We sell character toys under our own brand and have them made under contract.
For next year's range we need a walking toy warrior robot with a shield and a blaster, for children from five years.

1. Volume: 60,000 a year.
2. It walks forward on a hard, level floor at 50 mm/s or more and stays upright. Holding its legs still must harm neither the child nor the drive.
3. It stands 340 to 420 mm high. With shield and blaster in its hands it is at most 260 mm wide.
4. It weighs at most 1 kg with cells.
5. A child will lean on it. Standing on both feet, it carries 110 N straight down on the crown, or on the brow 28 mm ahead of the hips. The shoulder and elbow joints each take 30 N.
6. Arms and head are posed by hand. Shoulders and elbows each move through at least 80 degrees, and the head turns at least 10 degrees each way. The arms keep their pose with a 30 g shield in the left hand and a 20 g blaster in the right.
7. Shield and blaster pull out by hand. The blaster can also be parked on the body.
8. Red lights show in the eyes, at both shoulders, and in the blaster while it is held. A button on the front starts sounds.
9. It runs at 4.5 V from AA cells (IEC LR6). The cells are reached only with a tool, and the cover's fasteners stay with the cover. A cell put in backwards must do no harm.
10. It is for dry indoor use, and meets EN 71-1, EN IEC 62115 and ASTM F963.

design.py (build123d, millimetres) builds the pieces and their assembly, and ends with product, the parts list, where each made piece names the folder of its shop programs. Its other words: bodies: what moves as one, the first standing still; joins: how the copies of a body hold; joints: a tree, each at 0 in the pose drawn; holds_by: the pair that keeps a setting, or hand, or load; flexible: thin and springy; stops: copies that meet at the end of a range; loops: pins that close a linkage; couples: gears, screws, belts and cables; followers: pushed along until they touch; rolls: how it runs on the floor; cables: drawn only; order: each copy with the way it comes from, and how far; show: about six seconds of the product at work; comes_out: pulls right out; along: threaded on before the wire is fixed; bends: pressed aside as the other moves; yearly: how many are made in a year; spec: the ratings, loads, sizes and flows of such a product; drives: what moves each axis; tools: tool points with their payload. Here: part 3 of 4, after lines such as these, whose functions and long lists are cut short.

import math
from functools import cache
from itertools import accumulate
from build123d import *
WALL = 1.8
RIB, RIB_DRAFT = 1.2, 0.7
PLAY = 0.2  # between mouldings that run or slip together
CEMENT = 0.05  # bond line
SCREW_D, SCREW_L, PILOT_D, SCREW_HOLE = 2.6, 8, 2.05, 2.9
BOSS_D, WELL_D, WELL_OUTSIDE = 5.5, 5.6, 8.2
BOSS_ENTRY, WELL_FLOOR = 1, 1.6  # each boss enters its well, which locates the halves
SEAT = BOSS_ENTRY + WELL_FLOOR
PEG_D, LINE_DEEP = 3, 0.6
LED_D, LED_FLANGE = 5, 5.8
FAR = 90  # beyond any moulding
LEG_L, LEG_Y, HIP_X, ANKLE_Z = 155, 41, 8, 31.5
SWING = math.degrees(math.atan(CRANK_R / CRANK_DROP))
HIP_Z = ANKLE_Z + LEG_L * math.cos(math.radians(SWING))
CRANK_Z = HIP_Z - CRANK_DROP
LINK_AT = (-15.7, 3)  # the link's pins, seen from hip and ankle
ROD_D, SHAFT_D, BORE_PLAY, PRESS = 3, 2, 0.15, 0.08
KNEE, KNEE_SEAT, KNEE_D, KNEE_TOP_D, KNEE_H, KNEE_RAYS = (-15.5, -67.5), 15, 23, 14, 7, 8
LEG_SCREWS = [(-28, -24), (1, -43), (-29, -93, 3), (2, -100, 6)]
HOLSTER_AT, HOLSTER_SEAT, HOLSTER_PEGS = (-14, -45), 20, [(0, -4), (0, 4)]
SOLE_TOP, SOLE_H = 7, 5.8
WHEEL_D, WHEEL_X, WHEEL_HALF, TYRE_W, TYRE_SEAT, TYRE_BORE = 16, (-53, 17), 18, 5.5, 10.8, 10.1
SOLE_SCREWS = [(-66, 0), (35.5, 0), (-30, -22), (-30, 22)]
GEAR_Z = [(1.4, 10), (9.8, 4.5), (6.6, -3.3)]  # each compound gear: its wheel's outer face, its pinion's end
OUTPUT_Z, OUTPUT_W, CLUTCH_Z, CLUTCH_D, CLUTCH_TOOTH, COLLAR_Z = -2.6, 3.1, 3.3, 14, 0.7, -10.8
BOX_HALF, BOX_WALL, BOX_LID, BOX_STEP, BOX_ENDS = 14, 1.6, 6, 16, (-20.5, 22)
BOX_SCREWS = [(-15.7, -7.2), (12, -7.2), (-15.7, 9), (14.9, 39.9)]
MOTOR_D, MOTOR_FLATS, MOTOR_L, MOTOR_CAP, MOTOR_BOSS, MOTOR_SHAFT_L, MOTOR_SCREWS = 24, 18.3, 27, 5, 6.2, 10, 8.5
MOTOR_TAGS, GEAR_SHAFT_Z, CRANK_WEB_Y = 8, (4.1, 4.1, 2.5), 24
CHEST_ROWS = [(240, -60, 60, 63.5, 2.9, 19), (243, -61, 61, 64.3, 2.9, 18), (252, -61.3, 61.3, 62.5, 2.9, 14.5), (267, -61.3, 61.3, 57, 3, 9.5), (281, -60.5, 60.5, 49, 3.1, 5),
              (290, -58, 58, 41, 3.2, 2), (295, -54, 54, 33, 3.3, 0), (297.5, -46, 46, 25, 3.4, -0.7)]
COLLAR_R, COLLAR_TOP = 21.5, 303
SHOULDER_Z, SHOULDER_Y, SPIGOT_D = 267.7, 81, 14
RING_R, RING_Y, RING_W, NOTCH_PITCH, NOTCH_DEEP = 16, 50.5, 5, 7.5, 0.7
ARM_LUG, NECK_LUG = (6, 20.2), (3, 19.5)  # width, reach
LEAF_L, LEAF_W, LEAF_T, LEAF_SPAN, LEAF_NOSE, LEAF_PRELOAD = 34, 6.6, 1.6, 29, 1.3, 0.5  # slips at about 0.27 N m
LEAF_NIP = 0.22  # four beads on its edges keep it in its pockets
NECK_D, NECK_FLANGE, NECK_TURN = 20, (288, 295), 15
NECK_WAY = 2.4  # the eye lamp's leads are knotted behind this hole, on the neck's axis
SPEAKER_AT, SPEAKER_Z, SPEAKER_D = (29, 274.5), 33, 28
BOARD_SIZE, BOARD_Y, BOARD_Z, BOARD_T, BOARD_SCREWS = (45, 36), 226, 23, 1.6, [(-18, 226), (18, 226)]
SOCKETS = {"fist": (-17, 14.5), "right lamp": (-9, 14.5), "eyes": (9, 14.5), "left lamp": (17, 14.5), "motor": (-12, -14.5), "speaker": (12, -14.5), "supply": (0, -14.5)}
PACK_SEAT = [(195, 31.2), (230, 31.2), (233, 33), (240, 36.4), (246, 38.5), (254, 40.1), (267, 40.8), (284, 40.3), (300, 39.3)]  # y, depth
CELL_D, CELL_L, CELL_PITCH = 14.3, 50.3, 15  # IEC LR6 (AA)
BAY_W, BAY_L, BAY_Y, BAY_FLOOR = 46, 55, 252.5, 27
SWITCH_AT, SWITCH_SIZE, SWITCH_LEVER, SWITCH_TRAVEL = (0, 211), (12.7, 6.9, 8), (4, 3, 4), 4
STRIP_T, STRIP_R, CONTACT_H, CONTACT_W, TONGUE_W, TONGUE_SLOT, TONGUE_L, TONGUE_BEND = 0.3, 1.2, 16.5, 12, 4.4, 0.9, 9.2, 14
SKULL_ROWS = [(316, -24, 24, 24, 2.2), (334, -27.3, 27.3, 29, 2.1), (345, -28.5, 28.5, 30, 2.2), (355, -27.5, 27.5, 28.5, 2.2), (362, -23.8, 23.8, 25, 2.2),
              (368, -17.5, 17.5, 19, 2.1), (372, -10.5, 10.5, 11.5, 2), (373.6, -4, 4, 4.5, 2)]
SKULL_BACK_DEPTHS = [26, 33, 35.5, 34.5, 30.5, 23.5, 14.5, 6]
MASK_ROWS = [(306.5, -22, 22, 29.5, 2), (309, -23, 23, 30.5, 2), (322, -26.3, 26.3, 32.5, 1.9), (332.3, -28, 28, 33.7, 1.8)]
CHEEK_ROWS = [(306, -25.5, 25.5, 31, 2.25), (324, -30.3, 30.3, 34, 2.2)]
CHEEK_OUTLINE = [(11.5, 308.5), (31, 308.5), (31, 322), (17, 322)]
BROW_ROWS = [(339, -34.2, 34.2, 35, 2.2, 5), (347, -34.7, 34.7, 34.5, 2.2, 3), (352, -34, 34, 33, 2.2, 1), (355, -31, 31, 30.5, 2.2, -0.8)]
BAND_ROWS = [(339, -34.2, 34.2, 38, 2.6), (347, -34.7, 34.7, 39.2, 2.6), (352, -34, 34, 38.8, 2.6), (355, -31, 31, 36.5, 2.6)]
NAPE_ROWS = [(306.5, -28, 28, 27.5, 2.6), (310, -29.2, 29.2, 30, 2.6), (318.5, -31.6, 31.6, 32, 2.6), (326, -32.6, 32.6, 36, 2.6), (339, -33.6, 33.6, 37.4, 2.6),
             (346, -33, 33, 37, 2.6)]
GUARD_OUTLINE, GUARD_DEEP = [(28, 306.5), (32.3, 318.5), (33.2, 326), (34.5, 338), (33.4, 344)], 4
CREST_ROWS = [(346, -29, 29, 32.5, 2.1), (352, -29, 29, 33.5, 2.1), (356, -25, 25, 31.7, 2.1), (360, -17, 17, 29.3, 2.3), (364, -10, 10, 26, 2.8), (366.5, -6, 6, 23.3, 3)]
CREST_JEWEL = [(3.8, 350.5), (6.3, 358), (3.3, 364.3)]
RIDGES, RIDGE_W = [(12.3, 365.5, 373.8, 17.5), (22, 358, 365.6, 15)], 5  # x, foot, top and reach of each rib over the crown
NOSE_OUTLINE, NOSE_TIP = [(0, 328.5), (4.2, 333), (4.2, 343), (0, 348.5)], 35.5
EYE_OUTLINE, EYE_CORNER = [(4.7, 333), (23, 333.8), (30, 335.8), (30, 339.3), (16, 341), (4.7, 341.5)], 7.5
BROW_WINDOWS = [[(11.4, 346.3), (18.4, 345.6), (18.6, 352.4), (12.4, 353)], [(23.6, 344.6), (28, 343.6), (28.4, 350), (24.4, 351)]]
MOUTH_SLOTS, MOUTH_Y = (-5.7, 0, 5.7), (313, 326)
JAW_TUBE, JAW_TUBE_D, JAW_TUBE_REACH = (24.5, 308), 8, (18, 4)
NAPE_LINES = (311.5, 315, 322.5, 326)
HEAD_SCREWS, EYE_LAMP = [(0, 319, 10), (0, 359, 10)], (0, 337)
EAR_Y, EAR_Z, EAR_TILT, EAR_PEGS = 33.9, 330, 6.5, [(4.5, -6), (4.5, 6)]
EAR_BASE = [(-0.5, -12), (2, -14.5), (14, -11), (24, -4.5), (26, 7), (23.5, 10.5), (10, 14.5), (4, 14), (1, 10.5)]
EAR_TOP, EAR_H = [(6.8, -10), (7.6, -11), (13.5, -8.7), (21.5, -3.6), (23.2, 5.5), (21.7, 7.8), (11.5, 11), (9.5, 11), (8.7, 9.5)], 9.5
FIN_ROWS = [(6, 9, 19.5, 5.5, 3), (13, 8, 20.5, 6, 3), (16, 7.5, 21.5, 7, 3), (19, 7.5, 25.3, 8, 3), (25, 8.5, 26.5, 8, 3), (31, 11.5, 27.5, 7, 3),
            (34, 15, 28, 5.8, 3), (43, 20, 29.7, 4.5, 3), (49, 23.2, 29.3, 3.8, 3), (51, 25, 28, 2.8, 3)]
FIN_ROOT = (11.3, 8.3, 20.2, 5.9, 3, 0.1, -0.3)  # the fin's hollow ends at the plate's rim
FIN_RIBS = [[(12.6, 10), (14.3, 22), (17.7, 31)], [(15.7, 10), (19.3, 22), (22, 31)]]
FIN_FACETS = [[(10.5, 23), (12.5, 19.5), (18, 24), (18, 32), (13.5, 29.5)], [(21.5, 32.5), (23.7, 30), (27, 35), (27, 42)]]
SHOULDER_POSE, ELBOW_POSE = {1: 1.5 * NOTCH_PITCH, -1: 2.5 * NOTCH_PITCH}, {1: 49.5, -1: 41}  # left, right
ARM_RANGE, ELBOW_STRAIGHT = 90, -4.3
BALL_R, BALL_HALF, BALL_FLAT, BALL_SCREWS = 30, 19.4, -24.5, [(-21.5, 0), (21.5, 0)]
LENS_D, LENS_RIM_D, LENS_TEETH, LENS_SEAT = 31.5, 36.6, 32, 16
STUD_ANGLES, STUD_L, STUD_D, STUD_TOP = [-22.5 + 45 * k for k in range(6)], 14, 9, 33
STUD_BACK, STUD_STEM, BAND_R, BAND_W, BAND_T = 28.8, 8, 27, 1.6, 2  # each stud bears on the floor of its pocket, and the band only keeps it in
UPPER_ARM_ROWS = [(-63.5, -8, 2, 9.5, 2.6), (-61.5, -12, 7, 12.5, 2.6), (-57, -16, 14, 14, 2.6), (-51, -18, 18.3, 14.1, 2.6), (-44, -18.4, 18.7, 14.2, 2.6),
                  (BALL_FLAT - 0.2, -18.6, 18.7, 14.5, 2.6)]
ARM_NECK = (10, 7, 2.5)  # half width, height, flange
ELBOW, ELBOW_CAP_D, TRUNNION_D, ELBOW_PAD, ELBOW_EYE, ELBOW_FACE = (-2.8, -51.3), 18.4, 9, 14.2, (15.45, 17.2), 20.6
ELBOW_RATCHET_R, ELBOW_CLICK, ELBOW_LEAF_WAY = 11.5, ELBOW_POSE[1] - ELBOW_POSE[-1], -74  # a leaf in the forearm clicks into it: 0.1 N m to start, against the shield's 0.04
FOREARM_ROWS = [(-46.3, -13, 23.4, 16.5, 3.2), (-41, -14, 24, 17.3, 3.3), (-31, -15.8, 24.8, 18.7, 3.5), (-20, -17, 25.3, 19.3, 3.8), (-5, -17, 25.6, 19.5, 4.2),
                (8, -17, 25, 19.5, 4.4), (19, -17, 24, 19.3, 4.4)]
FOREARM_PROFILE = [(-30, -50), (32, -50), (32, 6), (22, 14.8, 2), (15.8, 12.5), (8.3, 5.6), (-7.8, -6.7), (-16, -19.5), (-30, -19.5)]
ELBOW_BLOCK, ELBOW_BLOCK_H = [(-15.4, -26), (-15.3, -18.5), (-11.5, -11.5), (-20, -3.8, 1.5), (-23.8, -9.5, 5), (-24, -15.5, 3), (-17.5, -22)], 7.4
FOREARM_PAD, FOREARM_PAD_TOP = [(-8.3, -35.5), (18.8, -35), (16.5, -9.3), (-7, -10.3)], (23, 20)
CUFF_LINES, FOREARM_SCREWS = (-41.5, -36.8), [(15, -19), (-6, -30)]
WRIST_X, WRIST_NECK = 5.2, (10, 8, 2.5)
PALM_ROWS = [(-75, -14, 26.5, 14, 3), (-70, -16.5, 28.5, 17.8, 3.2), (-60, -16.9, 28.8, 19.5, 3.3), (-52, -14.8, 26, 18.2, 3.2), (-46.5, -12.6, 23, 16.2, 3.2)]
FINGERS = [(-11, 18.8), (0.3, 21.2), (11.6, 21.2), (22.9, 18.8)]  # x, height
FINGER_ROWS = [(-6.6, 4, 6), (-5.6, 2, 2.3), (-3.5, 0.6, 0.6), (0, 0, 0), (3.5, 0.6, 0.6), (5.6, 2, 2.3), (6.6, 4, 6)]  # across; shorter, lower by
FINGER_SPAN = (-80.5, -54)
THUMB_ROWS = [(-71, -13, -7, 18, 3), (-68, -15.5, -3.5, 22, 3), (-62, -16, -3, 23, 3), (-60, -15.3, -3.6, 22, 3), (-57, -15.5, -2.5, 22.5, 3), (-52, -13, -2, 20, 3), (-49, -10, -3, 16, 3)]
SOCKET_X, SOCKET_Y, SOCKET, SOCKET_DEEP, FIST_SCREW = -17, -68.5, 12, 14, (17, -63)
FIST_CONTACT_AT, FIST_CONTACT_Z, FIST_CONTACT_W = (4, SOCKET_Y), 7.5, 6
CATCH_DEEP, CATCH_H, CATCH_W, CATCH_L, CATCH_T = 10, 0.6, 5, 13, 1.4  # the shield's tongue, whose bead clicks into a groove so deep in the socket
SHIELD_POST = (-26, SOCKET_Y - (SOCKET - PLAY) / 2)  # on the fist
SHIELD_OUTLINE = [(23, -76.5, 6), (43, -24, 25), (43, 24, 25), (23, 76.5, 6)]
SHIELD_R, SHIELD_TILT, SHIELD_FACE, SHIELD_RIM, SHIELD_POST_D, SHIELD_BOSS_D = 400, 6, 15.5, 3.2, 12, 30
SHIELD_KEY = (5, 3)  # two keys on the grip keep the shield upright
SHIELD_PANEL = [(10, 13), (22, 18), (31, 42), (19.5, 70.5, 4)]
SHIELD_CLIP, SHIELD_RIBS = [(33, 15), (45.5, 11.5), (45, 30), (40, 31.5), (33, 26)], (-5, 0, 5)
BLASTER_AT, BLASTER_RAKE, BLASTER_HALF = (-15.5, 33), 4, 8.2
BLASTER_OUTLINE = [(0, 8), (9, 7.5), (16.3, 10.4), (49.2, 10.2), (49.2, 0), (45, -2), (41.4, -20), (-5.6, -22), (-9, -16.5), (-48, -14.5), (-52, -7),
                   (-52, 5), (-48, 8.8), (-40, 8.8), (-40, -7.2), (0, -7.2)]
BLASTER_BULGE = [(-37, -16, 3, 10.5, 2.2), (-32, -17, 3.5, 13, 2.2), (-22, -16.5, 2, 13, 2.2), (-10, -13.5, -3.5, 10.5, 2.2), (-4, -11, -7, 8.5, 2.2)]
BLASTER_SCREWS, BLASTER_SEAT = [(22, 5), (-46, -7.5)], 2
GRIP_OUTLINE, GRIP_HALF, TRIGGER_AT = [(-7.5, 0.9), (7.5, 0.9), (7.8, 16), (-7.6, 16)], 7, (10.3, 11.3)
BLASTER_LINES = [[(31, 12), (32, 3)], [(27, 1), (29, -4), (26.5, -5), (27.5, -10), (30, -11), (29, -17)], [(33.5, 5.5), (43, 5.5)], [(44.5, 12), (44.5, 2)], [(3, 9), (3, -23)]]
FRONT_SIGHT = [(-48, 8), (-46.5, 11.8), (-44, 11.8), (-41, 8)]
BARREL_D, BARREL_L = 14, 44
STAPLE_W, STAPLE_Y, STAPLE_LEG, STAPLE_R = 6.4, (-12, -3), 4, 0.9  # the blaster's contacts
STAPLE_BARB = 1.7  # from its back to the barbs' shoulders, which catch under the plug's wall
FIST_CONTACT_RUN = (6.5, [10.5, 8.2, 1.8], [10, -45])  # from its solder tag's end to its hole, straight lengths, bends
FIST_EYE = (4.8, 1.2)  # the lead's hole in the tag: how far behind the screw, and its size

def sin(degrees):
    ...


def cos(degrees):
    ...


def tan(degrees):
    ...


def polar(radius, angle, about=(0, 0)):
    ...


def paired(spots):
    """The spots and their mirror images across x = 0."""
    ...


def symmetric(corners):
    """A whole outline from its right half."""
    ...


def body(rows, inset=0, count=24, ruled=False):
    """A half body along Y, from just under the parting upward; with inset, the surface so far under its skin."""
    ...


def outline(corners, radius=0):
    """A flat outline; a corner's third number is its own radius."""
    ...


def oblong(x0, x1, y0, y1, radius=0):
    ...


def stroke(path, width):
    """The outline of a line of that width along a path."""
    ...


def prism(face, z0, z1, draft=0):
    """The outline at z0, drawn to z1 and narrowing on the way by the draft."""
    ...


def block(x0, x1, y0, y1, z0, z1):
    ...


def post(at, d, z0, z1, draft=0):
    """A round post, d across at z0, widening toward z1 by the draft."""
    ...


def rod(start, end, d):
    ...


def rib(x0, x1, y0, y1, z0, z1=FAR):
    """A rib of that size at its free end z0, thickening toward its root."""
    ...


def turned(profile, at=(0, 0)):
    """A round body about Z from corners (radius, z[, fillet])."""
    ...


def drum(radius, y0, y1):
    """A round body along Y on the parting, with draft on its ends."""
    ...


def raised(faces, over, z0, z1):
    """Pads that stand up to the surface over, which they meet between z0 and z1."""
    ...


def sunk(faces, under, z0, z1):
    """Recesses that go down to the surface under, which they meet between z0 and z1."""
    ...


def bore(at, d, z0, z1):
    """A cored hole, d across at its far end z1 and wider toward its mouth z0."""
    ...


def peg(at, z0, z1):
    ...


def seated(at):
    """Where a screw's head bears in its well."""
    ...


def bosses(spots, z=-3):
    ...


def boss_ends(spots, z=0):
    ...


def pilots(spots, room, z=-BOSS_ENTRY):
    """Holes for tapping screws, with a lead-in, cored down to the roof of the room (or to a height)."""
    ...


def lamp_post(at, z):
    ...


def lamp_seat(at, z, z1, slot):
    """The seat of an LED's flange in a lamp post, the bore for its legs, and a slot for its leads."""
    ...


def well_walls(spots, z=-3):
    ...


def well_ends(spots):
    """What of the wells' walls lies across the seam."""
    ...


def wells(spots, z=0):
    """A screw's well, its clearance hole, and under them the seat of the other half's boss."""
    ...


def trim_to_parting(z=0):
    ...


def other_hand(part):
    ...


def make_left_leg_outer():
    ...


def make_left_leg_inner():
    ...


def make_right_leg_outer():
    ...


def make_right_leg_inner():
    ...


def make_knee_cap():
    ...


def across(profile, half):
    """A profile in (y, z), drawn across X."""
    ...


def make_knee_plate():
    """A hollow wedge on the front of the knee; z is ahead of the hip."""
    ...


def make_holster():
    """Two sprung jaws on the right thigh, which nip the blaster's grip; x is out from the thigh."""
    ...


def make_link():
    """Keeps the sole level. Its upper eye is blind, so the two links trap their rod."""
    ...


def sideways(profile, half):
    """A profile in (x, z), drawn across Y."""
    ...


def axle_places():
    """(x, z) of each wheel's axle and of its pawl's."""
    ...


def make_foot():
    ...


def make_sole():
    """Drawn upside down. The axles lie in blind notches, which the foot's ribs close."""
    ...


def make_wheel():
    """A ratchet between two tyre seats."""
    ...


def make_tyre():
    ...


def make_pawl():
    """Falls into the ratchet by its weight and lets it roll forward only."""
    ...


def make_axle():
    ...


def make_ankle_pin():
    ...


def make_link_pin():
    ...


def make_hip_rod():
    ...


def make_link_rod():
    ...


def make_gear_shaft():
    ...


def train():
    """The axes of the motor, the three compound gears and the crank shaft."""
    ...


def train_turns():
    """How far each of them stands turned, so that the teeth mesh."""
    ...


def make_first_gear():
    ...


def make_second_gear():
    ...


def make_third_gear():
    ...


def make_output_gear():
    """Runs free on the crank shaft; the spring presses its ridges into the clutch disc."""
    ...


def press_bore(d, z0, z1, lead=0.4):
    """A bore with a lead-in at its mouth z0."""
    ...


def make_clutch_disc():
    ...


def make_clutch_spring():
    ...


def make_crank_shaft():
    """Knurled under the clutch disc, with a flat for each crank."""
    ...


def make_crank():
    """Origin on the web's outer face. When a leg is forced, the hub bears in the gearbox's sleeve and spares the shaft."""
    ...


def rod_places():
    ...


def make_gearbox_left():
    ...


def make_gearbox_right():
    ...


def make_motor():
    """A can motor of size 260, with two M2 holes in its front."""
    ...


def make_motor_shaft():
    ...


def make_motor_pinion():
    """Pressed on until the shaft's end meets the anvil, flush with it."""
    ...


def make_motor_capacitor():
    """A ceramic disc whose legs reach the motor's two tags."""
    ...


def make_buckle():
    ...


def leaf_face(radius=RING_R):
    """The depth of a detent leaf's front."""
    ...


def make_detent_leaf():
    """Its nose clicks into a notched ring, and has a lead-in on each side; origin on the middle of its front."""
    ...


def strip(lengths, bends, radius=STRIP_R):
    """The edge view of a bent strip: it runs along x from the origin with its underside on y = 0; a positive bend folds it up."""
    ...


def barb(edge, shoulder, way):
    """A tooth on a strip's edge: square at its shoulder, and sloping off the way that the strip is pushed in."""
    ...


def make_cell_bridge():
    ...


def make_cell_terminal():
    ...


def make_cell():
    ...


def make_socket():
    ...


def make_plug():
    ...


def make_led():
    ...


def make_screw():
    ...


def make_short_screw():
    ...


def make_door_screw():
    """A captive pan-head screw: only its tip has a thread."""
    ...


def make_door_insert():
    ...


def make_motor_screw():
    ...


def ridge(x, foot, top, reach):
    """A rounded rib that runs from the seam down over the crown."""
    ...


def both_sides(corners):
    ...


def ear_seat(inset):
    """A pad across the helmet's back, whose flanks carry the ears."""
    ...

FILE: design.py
@cache
def helmet_body(back, inset=0):
    """Dome, brow and mask (or nape), with the neck and its flange."""
    low, high = NECK_FLANGE
    with BuildPart() as helmet:
        if back:
            add(body([(*row[:3], deep, row[4]) for row, deep in zip(SKULL_ROWS, SKULL_BACK_DEPTHS)], inset, 24))
            add([body(NAPE_ROWS, inset, 14), body(BAND_ROWS, inset, 10), ear_seat(inset)])
        else:
            add(body(SKULL_ROWS, inset, 24))
            add([body(MASK_ROWS, inset, 10), body(BROW_ROWS, inset, 10)])
            add(body(CREST_ROWS, inset, 8))
            guard = [(x - inset, y + inset * (k == 0)) for k, (x, y) in enumerate(GUARD_OUTLINE)]
            add(prism(outline(symmetric(guard)), -0.6 - inset, GUARD_DEEP - inset, 2))
        add([drum(NECK_D / 2 - inset, low + 3, 310), drum(RING_R - inset, low + inset, high - inset), drum(COLLAR_R + 0.3 - inset, COLLAR_TOP + 0.3 + inset, 310.5)])
    return helmet.part


def helmet_notches(back):
    notches = [rod((0, NECK_FLANGE[0] - 1, 0), (0, NECK_FLANGE[0] + 3, 0), NECK_WAY), *(bore(at, JAW_TUBE_D - 3.6, -1, JAW_TUBE_REACH[back] - 1.8) for at in paired([JAW_TUBE]))]
    for side, y in paired([(1, y) for _, y in EAR_PEGS] * back):
        way = [(side * (EAR_Y + y * sin(EAR_TILT) + out), EAR_Z + y * cos(EAR_TILT) - out * tan(EAR_TILT)) for out in (-12, 4)]
        notches.append(prism(stroke(way, PEG_D + 0.3), -1, EAR_PEGS[0][0] + 1.6, RIB_DRAFT))
    return notches + [prism(outline(symmetric([(0, 331.7), (2.4, 334), (2.4, 342.5), (0, 345)])), 22, NOSE_TIP - 4, 1)] * (not back)


def eye_windows():
    return [prism(face, 36, EYE_CORNER, RIB_DRAFT) for face in both_sides(EYE_OUTLINE)]


def helmet_half(back):
    room, (low, high) = helmet_body(back, WALL), NECK_FLANGE
    with BuildPart() as helmet:
        add(helmet_body(back))
        for x, foot, top, reach in paired(RIDGES):
            add(ridge(x, foot, top, reach * (1.25 if back else 1)))
        add([turned([(0, -0.6), (JAW_TUBE_D / 2, -0.6), (JAW_TUBE_D / 2 - 0.25, JAW_TUBE_REACH[back], 1), (0, JAW_TUBE_REACH[back])], at) for at in paired([JAW_TUBE])])
        add([block(side * (RING_R - 1), side * NECK_LUG[1], low + 1, high - 1, -0.6, NECK_LUG[0] / 2) for side in (1, -1)])  # stop lugs
        if back:
            add([notch.moved(Pos(0, low - 1) * Rot(0, k * NOTCH_PITCH, 0) * Rot(-90, 0, 0) * Rot(0, 0, -90)) for notch in [detent_notch(high - low + 2)] for k in range(-3, 4)], mode=Mode.SUBTRACT)
            add(sunk([oblong(-17, 17, y - 0.7, y + 0.7) for y in NAPE_LINES], body(NAPE_ROWS, 0.5, 14), 22, 38), mode=Mode.SUBTRACT)
        else:
            add(raised(both_sides(CHEEK_OUTLINE), body(CHEEK_ROWS, 0, 4), 2, 36))
            add(sunk([face for window in BROW_WINDOWS for face in both_sides(window)], body(BROW_ROWS, 0.7, 10), 10, 36), mode=Mode.SUBTRACT)
            add(sunk([oblong(x - 0.8, x + 0.8, *MOUTH_Y, 0.6) for x in MOUTH_SLOTS], body(MASK_ROWS, 0.7, 10), 27, 35), mode=Mode.SUBTRACT)
            add(raised([outline(symmetric(CREST_JEWEL))], body(CREST_ROWS, -0.9, 8), 23, 37))
            add(sunk([outline(symmetric([(x * 0.65, 357 + (y - 357) * 0.75) for x, y in CREST_JEWEL]))], body(CREST_ROWS, -0.3, 8), 24, 37), mode=Mode.SUBTRACT)
            nose = prism(outline(symmetric(NOSE_OUTLINE)), 27, NOSE_TIP, 2)
            add(nose & sideways([(-4.5, 25), (4.5, 25), (4.5, NOSE_TIP - 4.5), (0, NOSE_TIP), (-4.5, NOSE_TIP - 4.5)], 400))
        add(room.cut(*(well_walls(HEAD_SCREWS) + [lamp_post(EYE_LAMP, 4)] if back else bosses(HEAD_SCREWS))), mode=Mode.SUBTRACT)
        trim_to_parting()
        add(helmet_notches(back), mode=Mode.SUBTRACT)
        if back:
            add(well_ends(HEAD_SCREWS))
            add([*wells(HEAD_SCREWS), *lamp_seat(EYE_LAMP, 4, 35, 14)], mode=Mode.SUBTRACT)
        else:
            add(boss_ends(HEAD_SCREWS))
            add([*pilots(HEAD_SCREWS, room), *eye_windows()], mode=Mode.SUBTRACT)
    return helmet.part


def make_helmet_front():
    return helmet_half(0)


def make_helmet_back():
    return helmet_half(1)


def eye_lens_trim():
    return prism(oblong(-30, 30, EYE_OUTLINE[0][1] - 2, EYE_OUTLINE[-1][1] + 1.5), 4, 40, RIB_DRAFT)


def make_eye_lens():
    """A band that lies behind both eyes."""
    with BuildPart() as lens:
        add(body(SKULL_ROWS, WALL + CEMENT, 24))
        add(body(SKULL_ROWS, WALL + 1.5, 24), mode=Mode.SUBTRACT)
        add(eye_lens_trim(), mode=Mode.INTERSECT)
    return lens.part


def ear_block(inset):
    with BuildPart() as ear:
        for corners, z in ((EAR_BASE, 0), (EAR_TOP, EAR_H)):
            with BuildSketch(Plane.XY.offset(z - inset - 0.3 * bool(inset) * (z == 0))):
                Polygon(*((12.5 + (x - 12.5) * (1 - inset / 11), y * (1 - inset / 11.5)) for x, y in corners), align=None)
        loft(ruled=True)
    return ear.part


def fin_room(inset):
    return body([FIN_ROOT, *FIN_ROWS[2:-2]], inset, 20)


@cache
def ear():
    """The ear plate with its ladder and boss, and the fin, hollow and ribbed from behind; its rim, two ribs and two pegs are cemented to the helmet."""
    with BuildPart() as plate:
        add(ear_block(0))
        add(body(FIN_ROWS, ruled=True))
        add(raised([outline(facet) for facet in FIN_FACETS], body(FIN_ROWS, ruled=True).moved(Pos(0, 0, 0.6)), 3, 10))
        add(raised([oblong(2.4 + 0.07 * y, 6.4 + 0.07 * y, y - 0.7, y + 0.7) for y in range(-9, 10, 3)], ear_block(0).moved(Pos(-0.4, 0, 0.3)), 2, 10))
        add(turned([(0, EAR_H - 0.5), (4, EAR_H - 0.5), (3.7, EAR_H + 1.6), (2.2, EAR_H + 1.6), (2, EAR_H + 0.8), (0, EAR_H + 0.8)], (14.5, 0.5)))
        add([block(x - 0.5, x + 0.5, y - 1.2, y + 1.2, EAR_H - 0.5, EAR_H + 0.5) for x, y in ((13.8, 7.3), (16, 7), (12.5, -6.3), (14.7, -6))])
        ribs = [shape for x, y in EAR_PEGS for shape in (post((x, y), PEG_D + 0.4, -3, FAR, RIB_DRAFT), rib(-2, 30, y - RIB / 2, y + RIB / 2, -3))]
        add([ear_block(1.6).cut(*ribs), *fin_room(1.6).cut(*(prism(stroke(path, RIB + 0.2), 9, -3, RIB_DRAFT) for path in FIN_RIBS)).solids()], mode=Mode.SUBTRACT)
        trim_to_parting()
        add([peg(at, 0.5, -3) for at in EAR_PEGS])
    return plate.part


def make_left_ear():
    return ear()


def make_right_ear():
    return other_hand(ear())


# ---- Arms

def ball_body(outer, inset):
    """A flattened ball; under it a flat for the upper arm."""
    r, top, flat = BALL_R - inset, BALL_HALF - inset, (LENS_RIM_D / 2 - 2 if outer else 11)
    with BuildPart() as ball:
        with BuildSketch(Plane.XZ):
            with BuildLine():
                Bezier((r, 0), (r - 0.3, top * 0.5), ((r + flat) / 2 + (1 if outer else 2), top * (0.9 if outer else 0.97)), (flat, top))
                Polyline((flat, top), (0, top), (0, -0.6 - inset), (r, -0.6 - inset), (r, 0))
            make_face()
        revolve(axis=Axis.Z)
        add(prism(oblong(-40, 40, BALL_FLAT + inset, 40), -3, 30, RIB_DRAFT), mode=Mode.INTERSECT)
        if outer:
            add(post((0, 0), LENS_RIM_D + 1.3 * inset if inset else LENS_D + PLAY, LENS_SEAT - inset, 30, 1), mode=Mode.SUBTRACT)
    return ball.part


def neck(sizes, x, y0, y1, grow=0):
    """The oblong neck by which one limb is trapped in the next."""
    return prism(oblong(x - sizes[0] - grow, x + sizes[0] + grow, y0, y1), -0.6 + min(grow, 0), sizes[1] + grow, 1)


def stud(grow=0):
    """One stud, lying on the ball's rim at angle 0."""
    r, half = STUD_D / 2 + grow, STUD_L / 2 + grow
    return turned([(0, -half), (r, -half, r - 0.05), (r, half, r - 0.05), (0, half)]).moved(Pos(STUD_TOP - STUD_D / 2, 0) * Rot(90, 0, 0))


def stud_back(gap):
    """What lies outside the studs' backs, which lean away from the seam."""
    return sideways([(STUD_BACK + 0.2 - gap, -6), (STUD_BACK - gap, 0), (STUD_BACK + 0.2 - gap, 6), (40, 6), (40, -6)], 10)


def stud_pads():
    """The wall thickens behind each stud, and gives its pocket a floor."""
    return [rib(STUD_BACK - WALL, 40, -9.5, 9.5, -3).moved(Rot(0, 0, angle)) for angle in STUD_ANGLES]


@cache
def ball_notches():
    """The arm's neck, the studs' pockets, and the groove of their band."""
    with BuildSketch(Plane.YZ.offset(BALL_R - 5)) as window:
        SlotOverall(STUD_L + PLAY, STUD_D + PLAY)
    top, stem = BAND_T / 2 + 0.1, STUD_STEM / 2 + 0.1
    pocket = (Solid.extrude(window.sketch.face(), (7, 0, 0)) & stud_back(0.03)).fuse(block(BAND_R - 1, BALL_R, -stem, stem, -top, top))
    groove = Solid.revolve(oblong(BAND_R - 1, BAND_R + BAND_W / 2 + 0.1, -1, top).moved(Rot(90, 0, 0)), STUD_ANGLES[-1] - STUD_ANGLES[0] + 42, Axis.Z)
    return [neck(ARM_NECK, 0, BALL_FLAT - 2, BALL_FLAT + 4, 0.1), groove.moved(Rot(0, 0, STUD_ANGLES[0] - 21)), *(pocket.moved(Rot(0, 0, angle)) for angle in STUD_ANGLES)]


def make_ball_outer():
    room = ball_body(True, WALL)
    with BuildPart() as ball:
        add(ball_body(True, 0))
        with BuildSketch(Plane.XY.offset(LENS_SEAT + 0.5)):  # the toothed rim
            Polygon(*(polar(r, (k + f) * 360 / LENS_TEETH) for k in range(LENS_TEETH) for r, f in ((LENS_RIM_D / 2, -0.12), (LENS_RIM_D / 2, 0.12), (LENS_D / 2 + 0.7, 0.3), (LENS_D / 2 + 0.7, 0.7))), align=None)
        extrude(amount=4, mode=Mode.SUBTRACT)
        add(room.cut(*bosses(BALL_SCREWS), *stud_pads()), mode=Mode.SUBTRACT)
        trim_to_parting()
        add(boss_ends(BALL_SCREWS))
        add([*ball_notches(), *pilots(BALL_SCREWS, room), post((0, 0), LENS_D - 4, 10, 20)], mode=Mode.SUBTRACT)
    return ball.part


def spigot_end():
    return SHOULDER_Y - RING_Y + 3


def ball_lamp_seat():
    return lamp_seat((0, 0), 3, BALL_HALF + 1, BALL_HALF + 0.5)


def make_ball_inner():
    """With the hollow spigot, slotted for the detent ring's key, and a post for the lamp."""
    with BuildPart() as ball:
        add(ball_body(False, 0))
        add(post((0, 0), SPIGOT_D, BALL_HALF - 1, spigot_end(), -0.55))
        add(ball_body(False, WALL).cut(*well_walls(BALL_SCREWS), lamp_post((0, 0), 3), *stud_pads()), mode=Mode.SUBTRACT)
        trim_to_parting()
        add([*ball_notches(), *wells(BALL_SCREWS), *ball_lamp_seat(), bore((0, 0), SPIGOT_D - 4.2, 40, BALL_HALF - 0.2)], mode=Mode.SUBTRACT)
        add(prism(oblong(-1.2, 1.2, 3, 9), spigot_end() + 0.1, SHOULDER_Y - RING_Y - RING_W, RIB_DRAFT), mode=Mode.SUBTRACT)
    return ball.part


def make_shoulder_lens():
    """A shallow cone with a boss, rayed on its inner face."""
    r = LENS_D / 2
    with BuildPart() as lens:
        add(turned([(r - 2.2, 0), (r, 0), (r - 0.05, 2.3), (6.2, 4.6), (5, 6.6, 2), (0, 7), (0, 5.2), (3.8, 4.9), (5.2, 3), (r - 2.3, 1)]))
        with PolarLocations(0, 24):
            add(Solid.extrude(outline([(6.5, 2.2), (r - 2, 0.4), (r - 2, 1.5), (6.5, 3.2)]).moved(Plane.XZ.offset(-0.45).location), (0, -0.9, 0)))
    return lens.part


def make_stud_ring():
    """Six studs on a band that lies in the ball's seam."""
    with BuildPart() as ring:
        with BuildSketch():
            with BuildLine():
                CenterArc((0, 0), BAND_R, STUD_ANGLES[0] - 6, STUD_ANGLES[-1] - STUD_ANGLES[0] + 12)
            trace(line_width=BAND_W)
        extrude(amount=BAND_T / 2, both=True)
        with PolarLocations(0, len(STUD_ANGLES), STUD_ANGLES[0], 45 * len(STUD_ANGLES)):
            add((stud() & stud_back(0)).fuse(block(BAND_R, STUD_BACK + 0.7, -STUD_STEM / 2, STUD_STEM / 2, -BAND_T / 2, BAND_T / 2)))
    return ring.part


def detent_notch(length, radius=RING_R):
    r = radius - NOTCH_DEEP
    return prism(outline([(r, 0), (r + 1, -1), (r + 1, 1)]), 0, length)

def make_detent_ring():
    """Keyed and cemented on the spigot; its lug meets the chest's stops."""
    hub, start = CHEST_ROWS[4][2] - WALL - RING_Y + 0.2, SHOULDER_Y - RING_Y
    hole = [SPIGOT_D / 2 + CEMENT - (start - z - BALL_HALF + 1) * tan(0.55) for z in (0, hub)]
    with BuildPart() as ring:
        add(turned([(hole[0], 0), (RING_R, 0), (RING_R - RING_W * tan(RIB_DRAFT), RING_W), (RING_R - 2.4, RING_W), (RING_R - 2.5, 2), (hole[1] + 2.2, 2), (hole[1] + 2.1, hub), (hole[1], hub)]))
        add([detent_notch(RING_W + 2).moved(Rot(0, 0, (k + 0.5) * NOTCH_PITCH) * Rot(0, -1, 0) * Pos(0, 0, -1)) for k in range(-6, 30)], mode=Mode.SUBTRACT)
        add([prism(oblong(-ARM_LUG[0] / 2, ARM_LUG[0] / 2, -ARM_LUG[1], 1.5 - RING_R), 0, RING_W, RIB_DRAFT), prism(oblong(-1.05, 1.05, SPIGOT_D / 2 - 2, SPIGOT_D / 2 + 0.5), 0, 3, RIB_DRAFT)])
    return ring.part


def upper_arm_body(inset):
    top, flange = BALL_FLAT + WALL + 0.35, ARM_NECK[2]
    with BuildPart() as arm:
        add(body(UPPER_ARM_ROWS, inset, 18))
        add(neck(ARM_NECK, 0, BALL_FLAT - 4, top + 1 + 2 * inset, -inset))
        if not inset:
            add(neck(ARM_NECK, 0, top, top + 1.9, flange))
    return arm.part


def elbow_slot():
    """Where the forearm's block dips into the upper arm, and its leaf passes under it."""
    corners = [(-25, 24.05), (-10, 24.05), (-8, -3), (-5, -7), (6, -7), (13, 0), (21, -8), (21, -16), (-25, -16)]
    return prism(outline(corners), -1, ELBOW_BLOCK_H + 0.4, RIB_DRAFT).moved(Pos(*ELBOW))


def elbow_ratchet(top=14):
    """An arc of wall about the elbow, which reaches across the seam; the fist's leads pass beside it."""
    r, low, start, grow = ELBOW_RATCHET_R, -RING_W / 2, ELBOW_LEAF_WAY - ARM_RANGE - 8, tan(RIB_DRAFT)
    ring = turned([(r - 2, low), (r - 0.3, low), (r, low + 0.4), (r + top * grow, top), (r - 2 - top * grow, top)])
    sector = outline([(0, 0), *(polar(2 * r, start + k * (ARM_RANGE + 19) / 2) for k in range(3))])
    return (ring & prism(sector, 15, low - 1, RIB_DRAFT)).moved(Pos(*ELBOW))


def elbow_notches():
    notch = detent_notch(RING_W + 2, ELBOW_RATCHET_R).moved(Rot(0, RIB_DRAFT, 0) * Pos(0, 0, -RING_W / 2 - 1))
    return [notch.moved(Pos(*ELBOW) * Rot(0, 0, ELBOW_LEAF_WAY - ELBOW_POSE[1] - k * ELBOW_CLICK)) for k in range(-6, 6)]


@cache
def upper_arm(screwed):
    """One half has the screw's well, the other its boss and the elbow's ratchet."""
    hollow = upper_arm_body(WALL).fuse(elbow_slot())
    inside = well_walls([ELBOW]) if screwed else [*bosses([ELBOW]), post(ELBOW, WELL_OUTSIDE, 10.5, FAR, RIB_DRAFT), elbow_ratchet()]
    with BuildPart() as arm:
        add(upper_arm_body(0))
        add(turned([(0, 11), (7, 11), (6.9, ELBOW_PAD), (TRUNNION_D / 2, ELBOW_PAD), (TRUNNION_D / 2, ELBOW_EYE[1] - 0.55), (TRUNNION_D / 2 - 0.3, ELBOW_EYE[1] - 0.25), (0, ELBOW_EYE[1] - 0.25)], ELBOW))
        add(hollow.cut(*inside), mode=Mode.SUBTRACT)
        trim_to_parting()
        if screwed:
            add(wells([ELBOW]), mode=Mode.SUBTRACT)
        else:
            add([*boss_ends([ELBOW]), elbow_ratchet() & block(-FAR, FAR, -FAR, 0, -RING_W, 0)])
            add([*pilots([ELBOW], 10), bore(ELBOW, WELL_D + 0.22, 20, 12), *elbow_notches()], mode=Mode.SUBTRACT)
    return arm.part


def make_upper_arm_left_half():
    return upper_arm(False)


def make_upper_arm_right_half():
    return other_hand(upper_arm(True))


def make_elbow_cap():
    """Origin under its rim. It is cemented on the forearm's eye and comes off with it; the stub centres it in the trunnion."""
    r, high, stub = ELBOW_CAP_D / 2, ELBOW_FACE - ELBOW_EYE[1], WELL_D / 2
    with BuildPart() as cap:
        add(turned([(1.4, -3), (stub - 0.3, -3), (stub, -2.6), (stub, 0), (r, 0), (r - 0.2, high - 0.7, 0.6), (6.1, high - 0.7), (5.9, high), (4.1, high), (3.9, high - 1.3), (0, high - 1.3), (0, 0), (1.3, 0)]))
    return cap.part


def forearm_pad(inset):
    """A wedge on the outer side, highest at the wrist."""
    corners = [(5 + (x - 5) * (1 - inset / 11), -23 + (y + 23) * (1 - inset / 11)) for x, y in FOREARM_PAD]
    top = across([(-40, FOREARM_PAD_TOP[0] + 1 - inset), (-8, FOREARM_PAD_TOP[1] - inset), (-8, 30), (-40, 30)], 30)
    return prism(outline(corners), 14 - inset, 25, 18) - top


def forearm_profile():
    return prism(outline(FOREARM_PROFILE), 0, 30, RIB_DRAFT)


def forearm_room(outer, inset):
    room = body(FOREARM_ROWS, inset, 16)
    return room.fuse(forearm_pad(inset)) if outer else room


def forearm_notches():
    hollow = [(-18.8 + (x + 18.8) * 0.6, -12.3 + (y + 12.3) * 0.6) for x, y, *_ in ELBOW_BLOCK[1:-1]]
    return [neck(WRIST_NECK, WRIST_X, FOREARM_ROWS[0][0] - 2, FOREARM_ROWS[0][0] + 4, 0.1), prism(outline(hollow), -1, ELBOW_BLOCK_H - WALL, 1)]


def elbow_leaf_seats():
    """Two pillars with slots for the ends of the elbow's leaf."""
    face, end = leaf_face(ELBOW_RATCHET_R), LEAF_L / 2 + 0.15
    slot = block(face - 0.1, face + LEAF_T, -end, end, -4, LEAF_W / 2 + LEAF_NIP + 0.05).fuse(prism(oblong(0, face, -LEAF_SPAN / 2 - 1.3, LEAF_SPAN / 2 + 1.3), -4, 30, RIB_DRAFT))
    return [rib(face - 1.1, face + LEAF_T + 1.4, side * LEAF_SPAN / 2, side * (end + RIB), -3).cut(slot).moved(Rot(0, 0, ELBOW_LEAF_WAY)) for side in (1, -1)]


@cache
def forearm(outer):
    """Its cheek has a sunk eye that turns on the upper arm's trunnion."""
    room, r, (low, high) = forearm_room(outer, WALL), ELBOW_CAP_D / 2, ELBOW_EYE
    skirt = ELBOW_PAD + PLAY
    with BuildPart() as arm:
        add(body(FOREARM_ROWS, 0, 16))
        add(sunk([oblong(-20, 30, y - 0.6, y + 0.6) for y in CUFF_LINES], body(FOREARM_ROWS, LINE_DEEP, 16), -1, 20), mode=Mode.SUBTRACT)
        if outer:
            add(forearm_pad(0))
        add(room.cut(post((0, 0), 2 * r + 4, low, FAR, 1), *elbow_leaf_seats(), *(bosses if outer else well_walls)(FOREARM_SCREWS)), mode=Mode.SUBTRACT)
        add(forearm_profile(), mode=Mode.INTERSECT)
        add([post((0, 0), 2 * r - 1, low, high), post((0, 0), TRUNNION_D + 2 * WALL, skirt, high), prism(outline(ELBOW_BLOCK), 0, ELBOW_BLOCK_H, 2)])
        add([post((0, 0), 2 * r + 0.6, high, 30, 1), press_bore(TRUNNION_D + PLAY, skirt, 20), *forearm_notches()], mode=Mode.SUBTRACT)
        if outer:
            add(boss_ends(FOREARM_SCREWS))
            add(pilots(FOREARM_SCREWS, room), mode=Mode.SUBTRACT)
        else:
            add(wells(FOREARM_SCREWS), mode=Mode.SUBTRACT)
    return arm.part


def make_left_forearm_outer():
    return forearm(True)


def make_left_forearm_inner():
    return other_hand(forearm(False))


def make_right_forearm_outer():
    return other_hand(forearm(True))


def make_right_forearm_inner():
    return forearm(False)


def finger(x, high, inset):
    front, back = FINGER_SPAN
    rows = [(t, front + short, back - 1.3 * short, high - lower, (2.7, 5)) for t, short, lower in FINGER_ROWS]
    return body(rows, inset, 12).moved(Pos(x, 0) * Rot(0, 0, 90))


@cache
def fist_body(outer, inset=0):
    end = FOREARM_ROWS[0][0] + WALL + 0.55
    with BuildPart() as fist:
        add(body(PALM_ROWS, inset, 12))
        for x, high in FINGERS:
            add(finger(x, high - (0 if outer else 1), inset))
        if not outer:
            add(body(THUMB_ROWS, inset, 14))
        add(neck(WRIST_NECK, WRIST_X, PALM_ROWS[-1][0] - 4, end + 1 + 2 * inset, -inset))
        if not inset:
            add(neck(WRIST_NECK, WRIST_X, end, end + 1.9, WRIST_NECK[2]))
    return fist.part


def catch_profile():
    """The shield's bead, and its groove: along the plug, and out from its face."""
    return symmetric([(1.3, -0.3), (1 - CATCH_H, CATCH_H)])


def socket():
    half = SOCKET / 2
    groove = outline([(SOCKET_X + CATCH_DEEP + x, SOCKET_Y - half - y) for x, y in catch_profile()])
    return prism(oblong(SOCKET_X - 3, SOCKET_X + SOCKET_DEEP + 0.3, SOCKET_Y - half, SOCKET_Y + half), -0.6, half, RIB_DRAFT).fuse(prism(groove, -0.6, CATCH_W / 2 + 0.4))


@cache
def fist(outer):
    """Four fingers, a socket for a weapon, and a boss for a contact."""
    room, half, way = fist_body(outer, WALL), SOCKET / 2 + 1.7, FIST_CONTACT_W / 2 + 0.3
    walls = rib(SOCKET_X - 2, SOCKET_X + SOCKET_DEEP + 1.8, SOCKET_Y - half, SOCKET_Y + half, -3).cut(prism(oblong(SOCKET_X + 2.6, 5, SOCKET_Y - way, SOCKET_Y + way), -4, 30, RIB_DRAFT))
    with BuildPart() as hand:
        add(fist_body(outer))
        add(room.cut(walls, *bosses([FIST_CONTACT_AT], FIST_CONTACT_Z), *(bosses if outer else well_walls)([FIST_SCREW])), mode=Mode.SUBTRACT)
        trim_to_parting()
        add([socket(), *pilots([FIST_CONTACT_AT], room, FIST_CONTACT_Z)], mode=Mode.SUBTRACT)
        if outer:
            add(boss_ends([FIST_SCREW]))
            add(pilots([FIST_SCREW], room), mode=Mode.SUBTRACT)
        else:
            add(wells([FIST_SCREW]), mode=Mode.SUBTRACT)
    return hand.part


def make_left_fist_outer():
    return fist(True)


def make_left_fist_inner():
    return other_hand(fist(False))


def make_right_fist_outer():
    return other_hand(fist(True))


def make_right_fist_inner():
    return fist(False)


def make_fist_contact():
    """Origin on its screw hole, with a solder tag behind it; it presses on the blaster's plug."""
    with BuildPart() as contact:
        with BuildSketch(Plane.XZ.shift_origin((-FIST_CONTACT_RUN[0], 0, 0))):
            add(strip(FIST_CONTACT_RUN[1], FIST_CONTACT_RUN[2]))
        extrude(amount=FIST_CONTACT_W / 2, both=True)
        add([post((0, 0), SCREW_HOLE, -1, 1), post((-FIST_EYE[0], 0), FIST_EYE[1], -1, 1)], mode=Mode.SUBTRACT)
    return contact.part


# ---- Weapons

def shield_dish(inset):
    """The ball that the shield's face lies on."""
    centre = (0, -SHIELD_R * sin(SHIELD_TILT), SHIELD_FACE - SHIELD_R * cos(SHIELD_TILT))
    r = SHIELD_R - inset
    with BuildPart() as dish:
        with BuildSketch(Plane.XZ):
            with BuildLine():
                arc = ThreePointArc(polar(r, 90), polar(r, 78), polar(r, 66))
                Polyline(arc @ 1, (0, (arc @ 1).Y), arc @ 0)
            make_face()
        revolve(axis=Axis.Z)
    return dish.part.moved(Pos(*centre) * Rot(0, 0, 90))


def shield_plan(inset):
    corners = [(x - inset, y - math.copysign(inset, y) * (abs(y) > 50), r - inset) for x, y, r in SHIELD_OUTLINE]
    return prism(outline(symmetric(corners)), -10, 30, 1)


def shield_clips():
    return [prism(outline([(sx * x, sy * y) for x, y in SHIELD_CLIP], 1.5), 0, 30, 1) for sx in (1, -1) for sy in (1, -1)]


def make_shield():
    """A dished octagon with a rim, two sunk panels, four clips, ribs and a boss; the post behind it takes the grip's screw."""
    with BuildPart() as shield:
        add(shield_plan(0) & shield_dish(0))
        add(sunk([outline(symmetric([(x, side * y, *r) for x, y, *r in SHIELD_PANEL])) for side in (1, -1)], shield_dish(0.7), -3, 26), mode=Mode.SUBTRACT)
        add(raised([oblong(side * 27, side * 42, y - 1.4, y + 1.4, 1.2) for y in SHIELD_RIBS for side in (1, -1)], shield_dish(-1.2), 9, 24))
        add([clip & shield_dish(-1.5) for clip in shield_clips()])
        add(post((0, 0), SHIELD_BOSS_D, 10, 26, -8) & shield_dish(-1.5))
        add(post((0, 0), SHIELD_BOSS_D - 5, 10, 26, 1) - shield_dish(-0.8), mode=Mode.SUBTRACT)
        add([shield_dish(SHIELD_RIM), shield_plan(2.2) & shield_dish(WALL + 0.3)], mode=Mode.SUBTRACT)
        tube = post((0, 0), SHIELD_POST_D - 0.4, 0, 22, RIB_DRAFT).cut(post((0, 0), SHIELD_POST_D - 3, -1, 23, -RIB_DRAFT))
        tube -= prism(oblong(-SHIELD_KEY[0] / 2 - 0.1, SHIELD_KEY[0] / 2 + 0.1, -SHIELD_POST_D, SHIELD_POST_D), 0, SHIELD_KEY[1] + PLAY, RIB_DRAFT)
        add([tube & shield_dish(1), post((0, 0), BOSS_D - 0.2, -BOSS_ENTRY, 22, RIB_DRAFT) & shield_dish(1).fuse(block(-9, 9, -9, 9, -5, 5))])
        add(pilots([(0, 0)], SHIELD_FACE - WALL), mode=Mode.SUBTRACT)
    return shield.part


def make_shield_grip():
    """A channel that plugs into the fist and is held there by a sprung tongue; origin on the post's axis, z toward the shield."""
    half, mouth = (SOCKET - PLAY) / 2, SHIELD_POST[0] - SOCKET_X
    low, bead, inner = mouth - SOCKET_DEEP, mouth - CATCH_DEEP, half - 1.6
    with BuildPart() as grip:
        add(prism(outline(symmetric([(half, low, 1), (half, half, half - 0.2)])), -2 * half, 0, 0.55))
        add(prism(outline(symmetric([(inner, low + 1.6), (inner, inner, inner - 0.3)])), -SOCKET, -CATCH_T, RIB_DRAFT).cut(block(-half, half, -inner, half, -SEAT, 0)), mode=Mode.SUBTRACT)
        with BuildSketch() as slot:
            add(oblong(-CATCH_W / 2 - 1, CATCH_W / 2 + 1, bead - 2.1, bead - 1.1 + CATCH_L))
            add(oblong(-CATCH_W / 2, CATCH_W / 2, bead - 1.1, 0), mode=Mode.SUBTRACT)
        extrude(amount=-CATCH_T, mode=Mode.SUBTRACT)
        add(across([(bead + y, z) for y, z in catch_profile()], CATCH_W / 2) & block(-half, half, bead - 1.1, 0, -1, 1))
        with BuildSketch():
            Circle(half - 0.3)
            Rectangle(SHIELD_KEY[0], SOCKET, mode=Mode.INTERSECT)
            Rectangle(SOCKET, BOSS_D + 0.9, mode=Mode.SUBTRACT)
        extrude(amount=SHIELD_KEY[1])
        add([post((0, 0), BOSS_D - 0.1, -BOSS_ENTRY, 1), post((0, 0), SCREW_HOLE, -4, 0)], mode=Mode.SUBTRACT)
    return grip.part


def on_blaster():
    """From the barrel's rear end to the blaster's origin."""
    return Rot(0, 0, BLASTER_RAKE) * Pos(*BLASTER_AT)


def blaster_screws():
    return [tuple((on_blaster() * Pos(*at)).position)[:2] for at in BLASTER_SCREWS]


@cache
def blaster_body(inset):
    half = (SOCKET - PLAY) / 2
    with BuildPart() as gun:
        with BuildSketch() as plan:
            add(outline(BLASTER_OUTLINE))
            if inset:
                offset(amount=-inset, kind=Kind.INTERSECTION)
        step = BLASTER_HALF - 1.6 - inset * 0.6
        lower = prism(plan.face(), -0.6 - inset, step, 1)
        add(lower.moved(on_blaster()))
        add(prism(lower.faces().sort_by(Axis.Z)[-1].moved(Pos(0, 0, -step)), step, BLASTER_HALF - inset, 40).moved(on_blaster()))
        add(body(BLASTER_BULGE, inset, 10).moved(on_blaster() * Rot(0, 0, 90)))
        add(prism(outline([(x - math.copysign(inset, x), y + inset * (y < 5)) for x, y in GRIP_OUTLINE]), -0.6 - inset, GRIP_HALF - inset, 1))
        add(prism(oblong(inset - half, half - inset, -SOCKET_DEEP - 0.25 + inset, 4), -0.6 - inset, half - inset, RIB_DRAFT))
    return gun.part


def blaster_notches():
    """Pockets for the barrel's ends and the lamp's flange."""
    r, flange = BARREL_D / 2 - 1.2 + 0.1, LED_FLANGE / 2 + 0.1
    rear = turned([(0, -3), (r, -3), (r, 2.1), (LED_D / 2 + 0.1, 2.1), (LED_D / 2 + 0.1, 3.4), (flange, 3.4), (flange, 4.6), (2.1, 4.6), (2.1, 7), (0, 7)])
    front = post((0, 0), 2 * r, 6 - BARREL_L, 1.9 - BARREL_L)
    return [shape.moved(on_blaster() * Rot(0, 90, 0)) for shape in (rear, front)]


def blaster_half(screwed):
    room, screws, top = blaster_body(1.6), blaster_screws(), (SOCKET - PLAY) / 2
    bulkheads = [rib(*xs, -7.5, 9.5, -3).moved(on_blaster()) for xs in ((0.5, 3.4), (4.6, 5.8), (-43.3, -40.5))]
    with BuildPart() as gun:
        add(blaster_body(0))
        add([post(TRIGGER_AT, 6.5, -0.6, 1.6), prism(outline(FRONT_SIGHT), -0.6, 1).moved(on_blaster())])
        under = blaster_body(0).moved(Pos(0, 0, -0.4))
        add([prism(face, 14, 7, RIB_DRAFT).moved(on_blaster()) - under for face in (*(stroke(line, 1) for line in BLASTER_LINES), outline([(6, -7.5), (19, -5.5), (19, -9.5), (6, -9)]))], mode=Mode.SUBTRACT)
        add(room.cut(*bulkheads, *(well_walls(screws, BLASTER_SEAT) if screwed else bosses(screws))), mode=Mode.SUBTRACT)
        trim_to_parting()
        add([*blaster_notches(), post((TRIGGER_AT[0] + 0.3, TRIGGER_AT[1] - 0.5), 2.8, -1, 3)], mode=Mode.SUBTRACT)
        half = (STAPLE_Y[1] - STAPLE_Y[0]) / 2
        seat = [(half - 1.8, top - STRIP_T), (half - 1.2, top - STAPLE_R), (half - 1.2, 3), (half, 3), (half, top + 1)]
        add(across(symmetric(seat), STAPLE_W / 2 + 0.1).moved(Pos(0, sum(STAPLE_Y) / 2)), mode=Mode.SUBTRACT)
        if screwed:
            add(wells(screws, BLASTER_SEAT), mode=Mode.SUBTRACT)
        else:
            add([post(at, BOSS_D - 0.2, -BLASTER_SEAT - BOSS_ENTRY, 0.5, RIB_DRAFT) for at in screws])
            add(pilots(screws, BLASTER_HALF - 1.6, -BLASTER_SEAT - BOSS_ENTRY), mode=Mode.SUBTRACT)
    return gun.part


def make_blaster_left():
    return blaster_half(True)


def make_blaster_right():
    return other_hand(blaster_half(False))


def make_barrel():
    r, end = BARREL_D / 2, 2.15
    with BuildPart() as barrel:
        add(turned([(r - 2.2, 0), (r - 1.2, 0), (r - 1.2, end), (r, end), (r - 0.5, BARREL_L - end), (r - 1.2, BARREL_L - end), (r - 1.2, BARREL_L), (r - 2.75, BARREL_L)]))
    return barrel.part


def staple_run():
    """Straight lengths of a blaster contact: leg, back, leg."""
    corner = STAPLE_R + STRIP_T
    return [STAPLE_LEG - corner, STAPLE_Y[1] - STAPLE_Y[0] - 2.4 + 2 * STRIP_T - 2 * corner - PRESS, STAPLE_LEG - corner]


def make_blaster_contact():
    """A barbed staple that grips the wall of the plug; origin on the middle of its back."""
    leg, back, _ = staple_run()
    with BuildPart() as contact:
        with BuildSketch(Plane.XZ):
            add(strip(staple_run(), [90, 90], STAPLE_R).moved(Pos(-back / 2 - STAPLE_R - STRIP_T, STAPLE_LEG) * Rot(0, 0, -90)))
        extrude(amount=STAPLE_W / 2, both=True)
        for side, end in paired([(1, 1), (1, -1)]):
            add(across(barb(side * STAPLE_W / 2, STAPLE_BARB, 1), STRIP_T / 2).moved(Pos(end * (back / 2 + STAPLE_R + STRIP_T / 2), 0)))
    return contact.part


# ---- Where everything stands: side 1 is the robot's left, -1 its right

SIDES = {"left": 1, "right": -1}
SIDE, FLIP = Rot(90, 0, 0), Rot(0, 180, 0)
FRONT = Plane((0, 0, 0), x_dir=(0, -1, 0), z_dir=(-1, 0, 0)).location
BACK = FRONT * FLIP
BOX = Pos(HIP_X, 0, CRANK_Z) * SIDE
HEAD = Rot(0, 0, NECK_TURN)


def facing(side, x=0, y=0, z=0):
    """A place z off a seam, which looks away from it to that side."""
    return Pos(x, y, side * z) * Rot(0, 90 - 90 * side, 0)


def hip(side):
    return Pos(HIP_X, -side * LEG_Y, HIP_Z) * SIDE * Rot(0, 0, side * SWING)


def link_top(side):
    return Pos(LINK_AT[0], 0, LINK_AT[1]) * hip(side)


def under_ankle(side):
    return Pos(HIP_X + LEG_L * sin(side * SWING), -side * LEG_Y, 0)


def sole_top(side):
    return under_ankle(side) * Pos(0, 0, SOLE_TOP) * Rot(180, 0, 0)


def foot_axles():
    """Wheel, pawl, wheel, pawl of the left foot, then of the right."""
    return [under_ankle(side) * Pos(x, 0, z) * SIDE for side in SIDES.values() for x, z in axle_places()]


def gear_place(k):
    """0 is the motor, 1 to 3 the compound gears, 4 the crank shaft."""
    return BOX * Pos(*train()[k]) * Rot(0, 0, train_turns()[k])


def shoulder(side):
    return Pos(0, -side * SHOULDER_Y, SHOULDER_Z) * SIDE * Rot(0, 0, -SHOULDER_POSE[side])


def elbow(side):
    return shoulder(side) * Pos(*ELBOW) * Rot(0, 0, -ELBOW_POSE[side])


def ear_place(side):
    return HEAD * Pos(0, -side * EAR_Y, EAR_Z) * SIDE * Rot(side * EAR_TILT, side, 0) * facing(side)


def fist_contact_place(side):
    return elbow(-1) * Pos(*FIST_CONTACT_AT, side * FIST_CONTACT_Z) * Rot(0, 0, 180) * Rot(90 + 90 * side, 0, 0)


def elbow_leaf_place(side):
    return elbow(side) * Rot(0, 0, ELBOW_LEAF_WAY) * Rot(0, 90, 0) * Pos(0, 0, leaf_face(ELBOW_RATCHET_R))


def socket_place(name):
    """On the board's back, toward the open trunk; the key faces the nearer edge."""
    x, y = SOCKETS[name]
    return BOARD * Pos(x, y) * FLIP * Rot(0, 0, 180 * (y < 0))


def cell_place(k):
    way = 1 if k else -1
    return BACK * Pos(k * CELL_PITCH, BAY_Y - way * CELL_L / 2, BAY_FLOOR + CELL_D / 2) * Rot(-90 * way, 0, 0)


MOTOR = BOX * Pos(*train()[0], -BOX_LID)
SWITCH = BACK * Pos(*SWITCH_AT, PACK_SEAT[0][1])
BOARD = FRONT * Pos(0, BOARD_Y, BOARD_Z - BOARD_T)
SPEAKER = FRONT * Pos(*SPEAKER_AT, SPEAKER_Z)
SHIELD = elbow(1) * Plane((*SHIELD_POST, 0), x_dir=(0, 0, 1), z_dir=(0, -1, 0)).location
BLASTER = elbow(-1) * Pos(SOCKET_X, SOCKET_Y) * Rot(0, 0, 90)
MUZZLE = BLASTER * on_blaster() * Rot(0, -90, 0)
LAMPS = [HEAD * BACK * Pos(*EYE_LAMP, 5) * FLIP, *(shoulder(side) * facing(side, z=-4) for side in (1, -1)), MUZZLE * Pos(0, 0, -4.5) * Rot(0, 0, 90)]


if __name__ == "__main__":
    screw, short_screw, tyre, axle, cell = make_screw(), make_short_screw(), make_tyre(), make_axle(), make_cell()
    foot, sole, wheel, pawl, link, crank = make_foot(), make_sole(), make_wheel(), make_pawl(), make_link(), make_crank()
    knee_cap, knee_plate, ankle_pin, link_pin, gear_shaft = make_knee_cap(), make_knee_plate(), make_ankle_pin(), make_link_pin(), make_gear_shaft()
    ball_outer, ball_inner, lens, stud_ring, detent_ring = make_ball_outer(), make_ball_inner(), make_shoulder_lens(), make_stud_ring(), make_detent_ring()
    arm_left_half, arm_right_half, elbow_cap = make_upper_arm_left_half(), make_upper_arm_right_half(), make_elbow_cap()
    buckle, leaf, bridge, terminal, led = make_buckle(), make_detent_leaf(), make_cell_bridge(), make_cell_terminal(), make_led()
    motor_screw, fist_contact, blaster_contact = make_motor_screw(), make_fist_contact(), make_blaster_contact()
    door_screw, door_insert, header, plug = make_door_screw(), make_door_insert(), make_socket(), make_plug()
    both = SIDES.values()
    assembly = Compound(children=[
        BOX * make_gearbox_left(),  # Gearbox left-1
        BOX * FLIP * make_gearbox_right(),  # Gearbox right-1
        *[BOX * facing(-1, *at, SEAT) * screw for at in BOX_SCREWS],  # Gearbox screw
        MOTOR * make_motor(),  # Motor-1
        MOTOR * make_motor_shaft(),  # Motor shaft-1
        MOTOR * Pos(0, 0, -MOTOR_L - 2.9) * make_motor_capacitor(),  # Motor capacitor-1
        *[MOTOR * Pos(side * MOTOR_SCREWS, 0, BOX_WALL) * motor_screw for side in both],  # Motor screw
        gear_place(0) * make_motor_pinion(),  # Motor pinion-1
        gear_place(1) * Pos(0, 0, GEAR_Z[0][0]) * make_first_gear(),  # First gear-1
        gear_place(2) * Pos(0, 0, GEAR_Z[1][0]) * Rot(180, 0, 0) * make_second_gear(),  # Second gear-1
        gear_place(3) * Pos(0, 0, GEAR_Z[2][0]) * Rot(180, 0, 0) * make_third_gear(),  # Third gear-1
        *[gear_place(k) * Pos(0, 0, z) * gear_shaft for k, z in enumerate(GEAR_SHAFT_Z, 1)],  # Gear shaft
        BOX * Pos(0, 0, OUTPUT_Z) * make_output_gear(),  # Output gear-1
        BOX * Pos(0, 0, OUTPUT_Z + OUTPUT_W) * make_clutch_disc(),  # Clutch disc-1
        BOX * Pos(0, 0, COLLAR_Z) * make_clutch_spring(),  # Clutch spring-1
        BOX * make_crank_shaft(),  # Crank shaft-1
        *[BOX * facing(side, z=CRANK_WEB_Y) * crank for side in both],  # Crank
        BOX * Pos(*rod_places()[0]) * make_hip_rod(),  # Hip rod-1
        BOX * Pos(*rod_places()[1]) * make_link_rod(),  # Link rod-1
        hip(1) * make_left_leg_outer(),  # Left leg outer-1
        hip(1) * FLIP * make_left_leg_inner(),  # Left leg inner-1
        hip(-1) * FLIP * make_right_leg_outer(),  # Right leg outer-1
        hip(-1) * make_right_leg_inner(),  # Right leg inner-1
        *[hip(side) * facing(-side, *seated(at)) * screw for side in both for at in LEG_SCREWS],  # Leg screw
        *[hip(side) * facing(side, *KNEE, KNEE_SEAT) * knee_cap for side in both],  # Knee cap
        *[hip(side) * Rot(0, -90, 0) * knee_plate for side in both],  # Knee plate
        hip(-1) * facing(-1, *HOLSTER_AT, HOLSTER_SEAT) * Rot(0, -90, 0) * make_holster(),  # Holster-1
        *[link_top(side) * facing(side) * link for side in both],  # Link
        *[link_top(side) * Pos(0, -LEG_L) * link_pin for side in both],  # Link pin
        *[hip(side) * Pos(0, -LEG_L) * ankle_pin for side in both],  # Ankle pin
        *[under_ankle(side) * foot for side in both],  # Foot
        *[sole_top(side) * sole for side in both],  # Sole
        *[sole_top(side) * Pos(*at, SEAT) * screw for side in both for at in SOLE_SCREWS],  # Sole screw
        *[place * axle for place in foot_axles()],  # Axle
        *[place * wheel for place in foot_axles()[::2]],  # Wheel
        *[place * Pos(0, 0, side * (WHEEL_HALF - PLAY - TYRE_W / 2)) * tyre for place in foot_axles()[::2] for side in both],  # Tyre
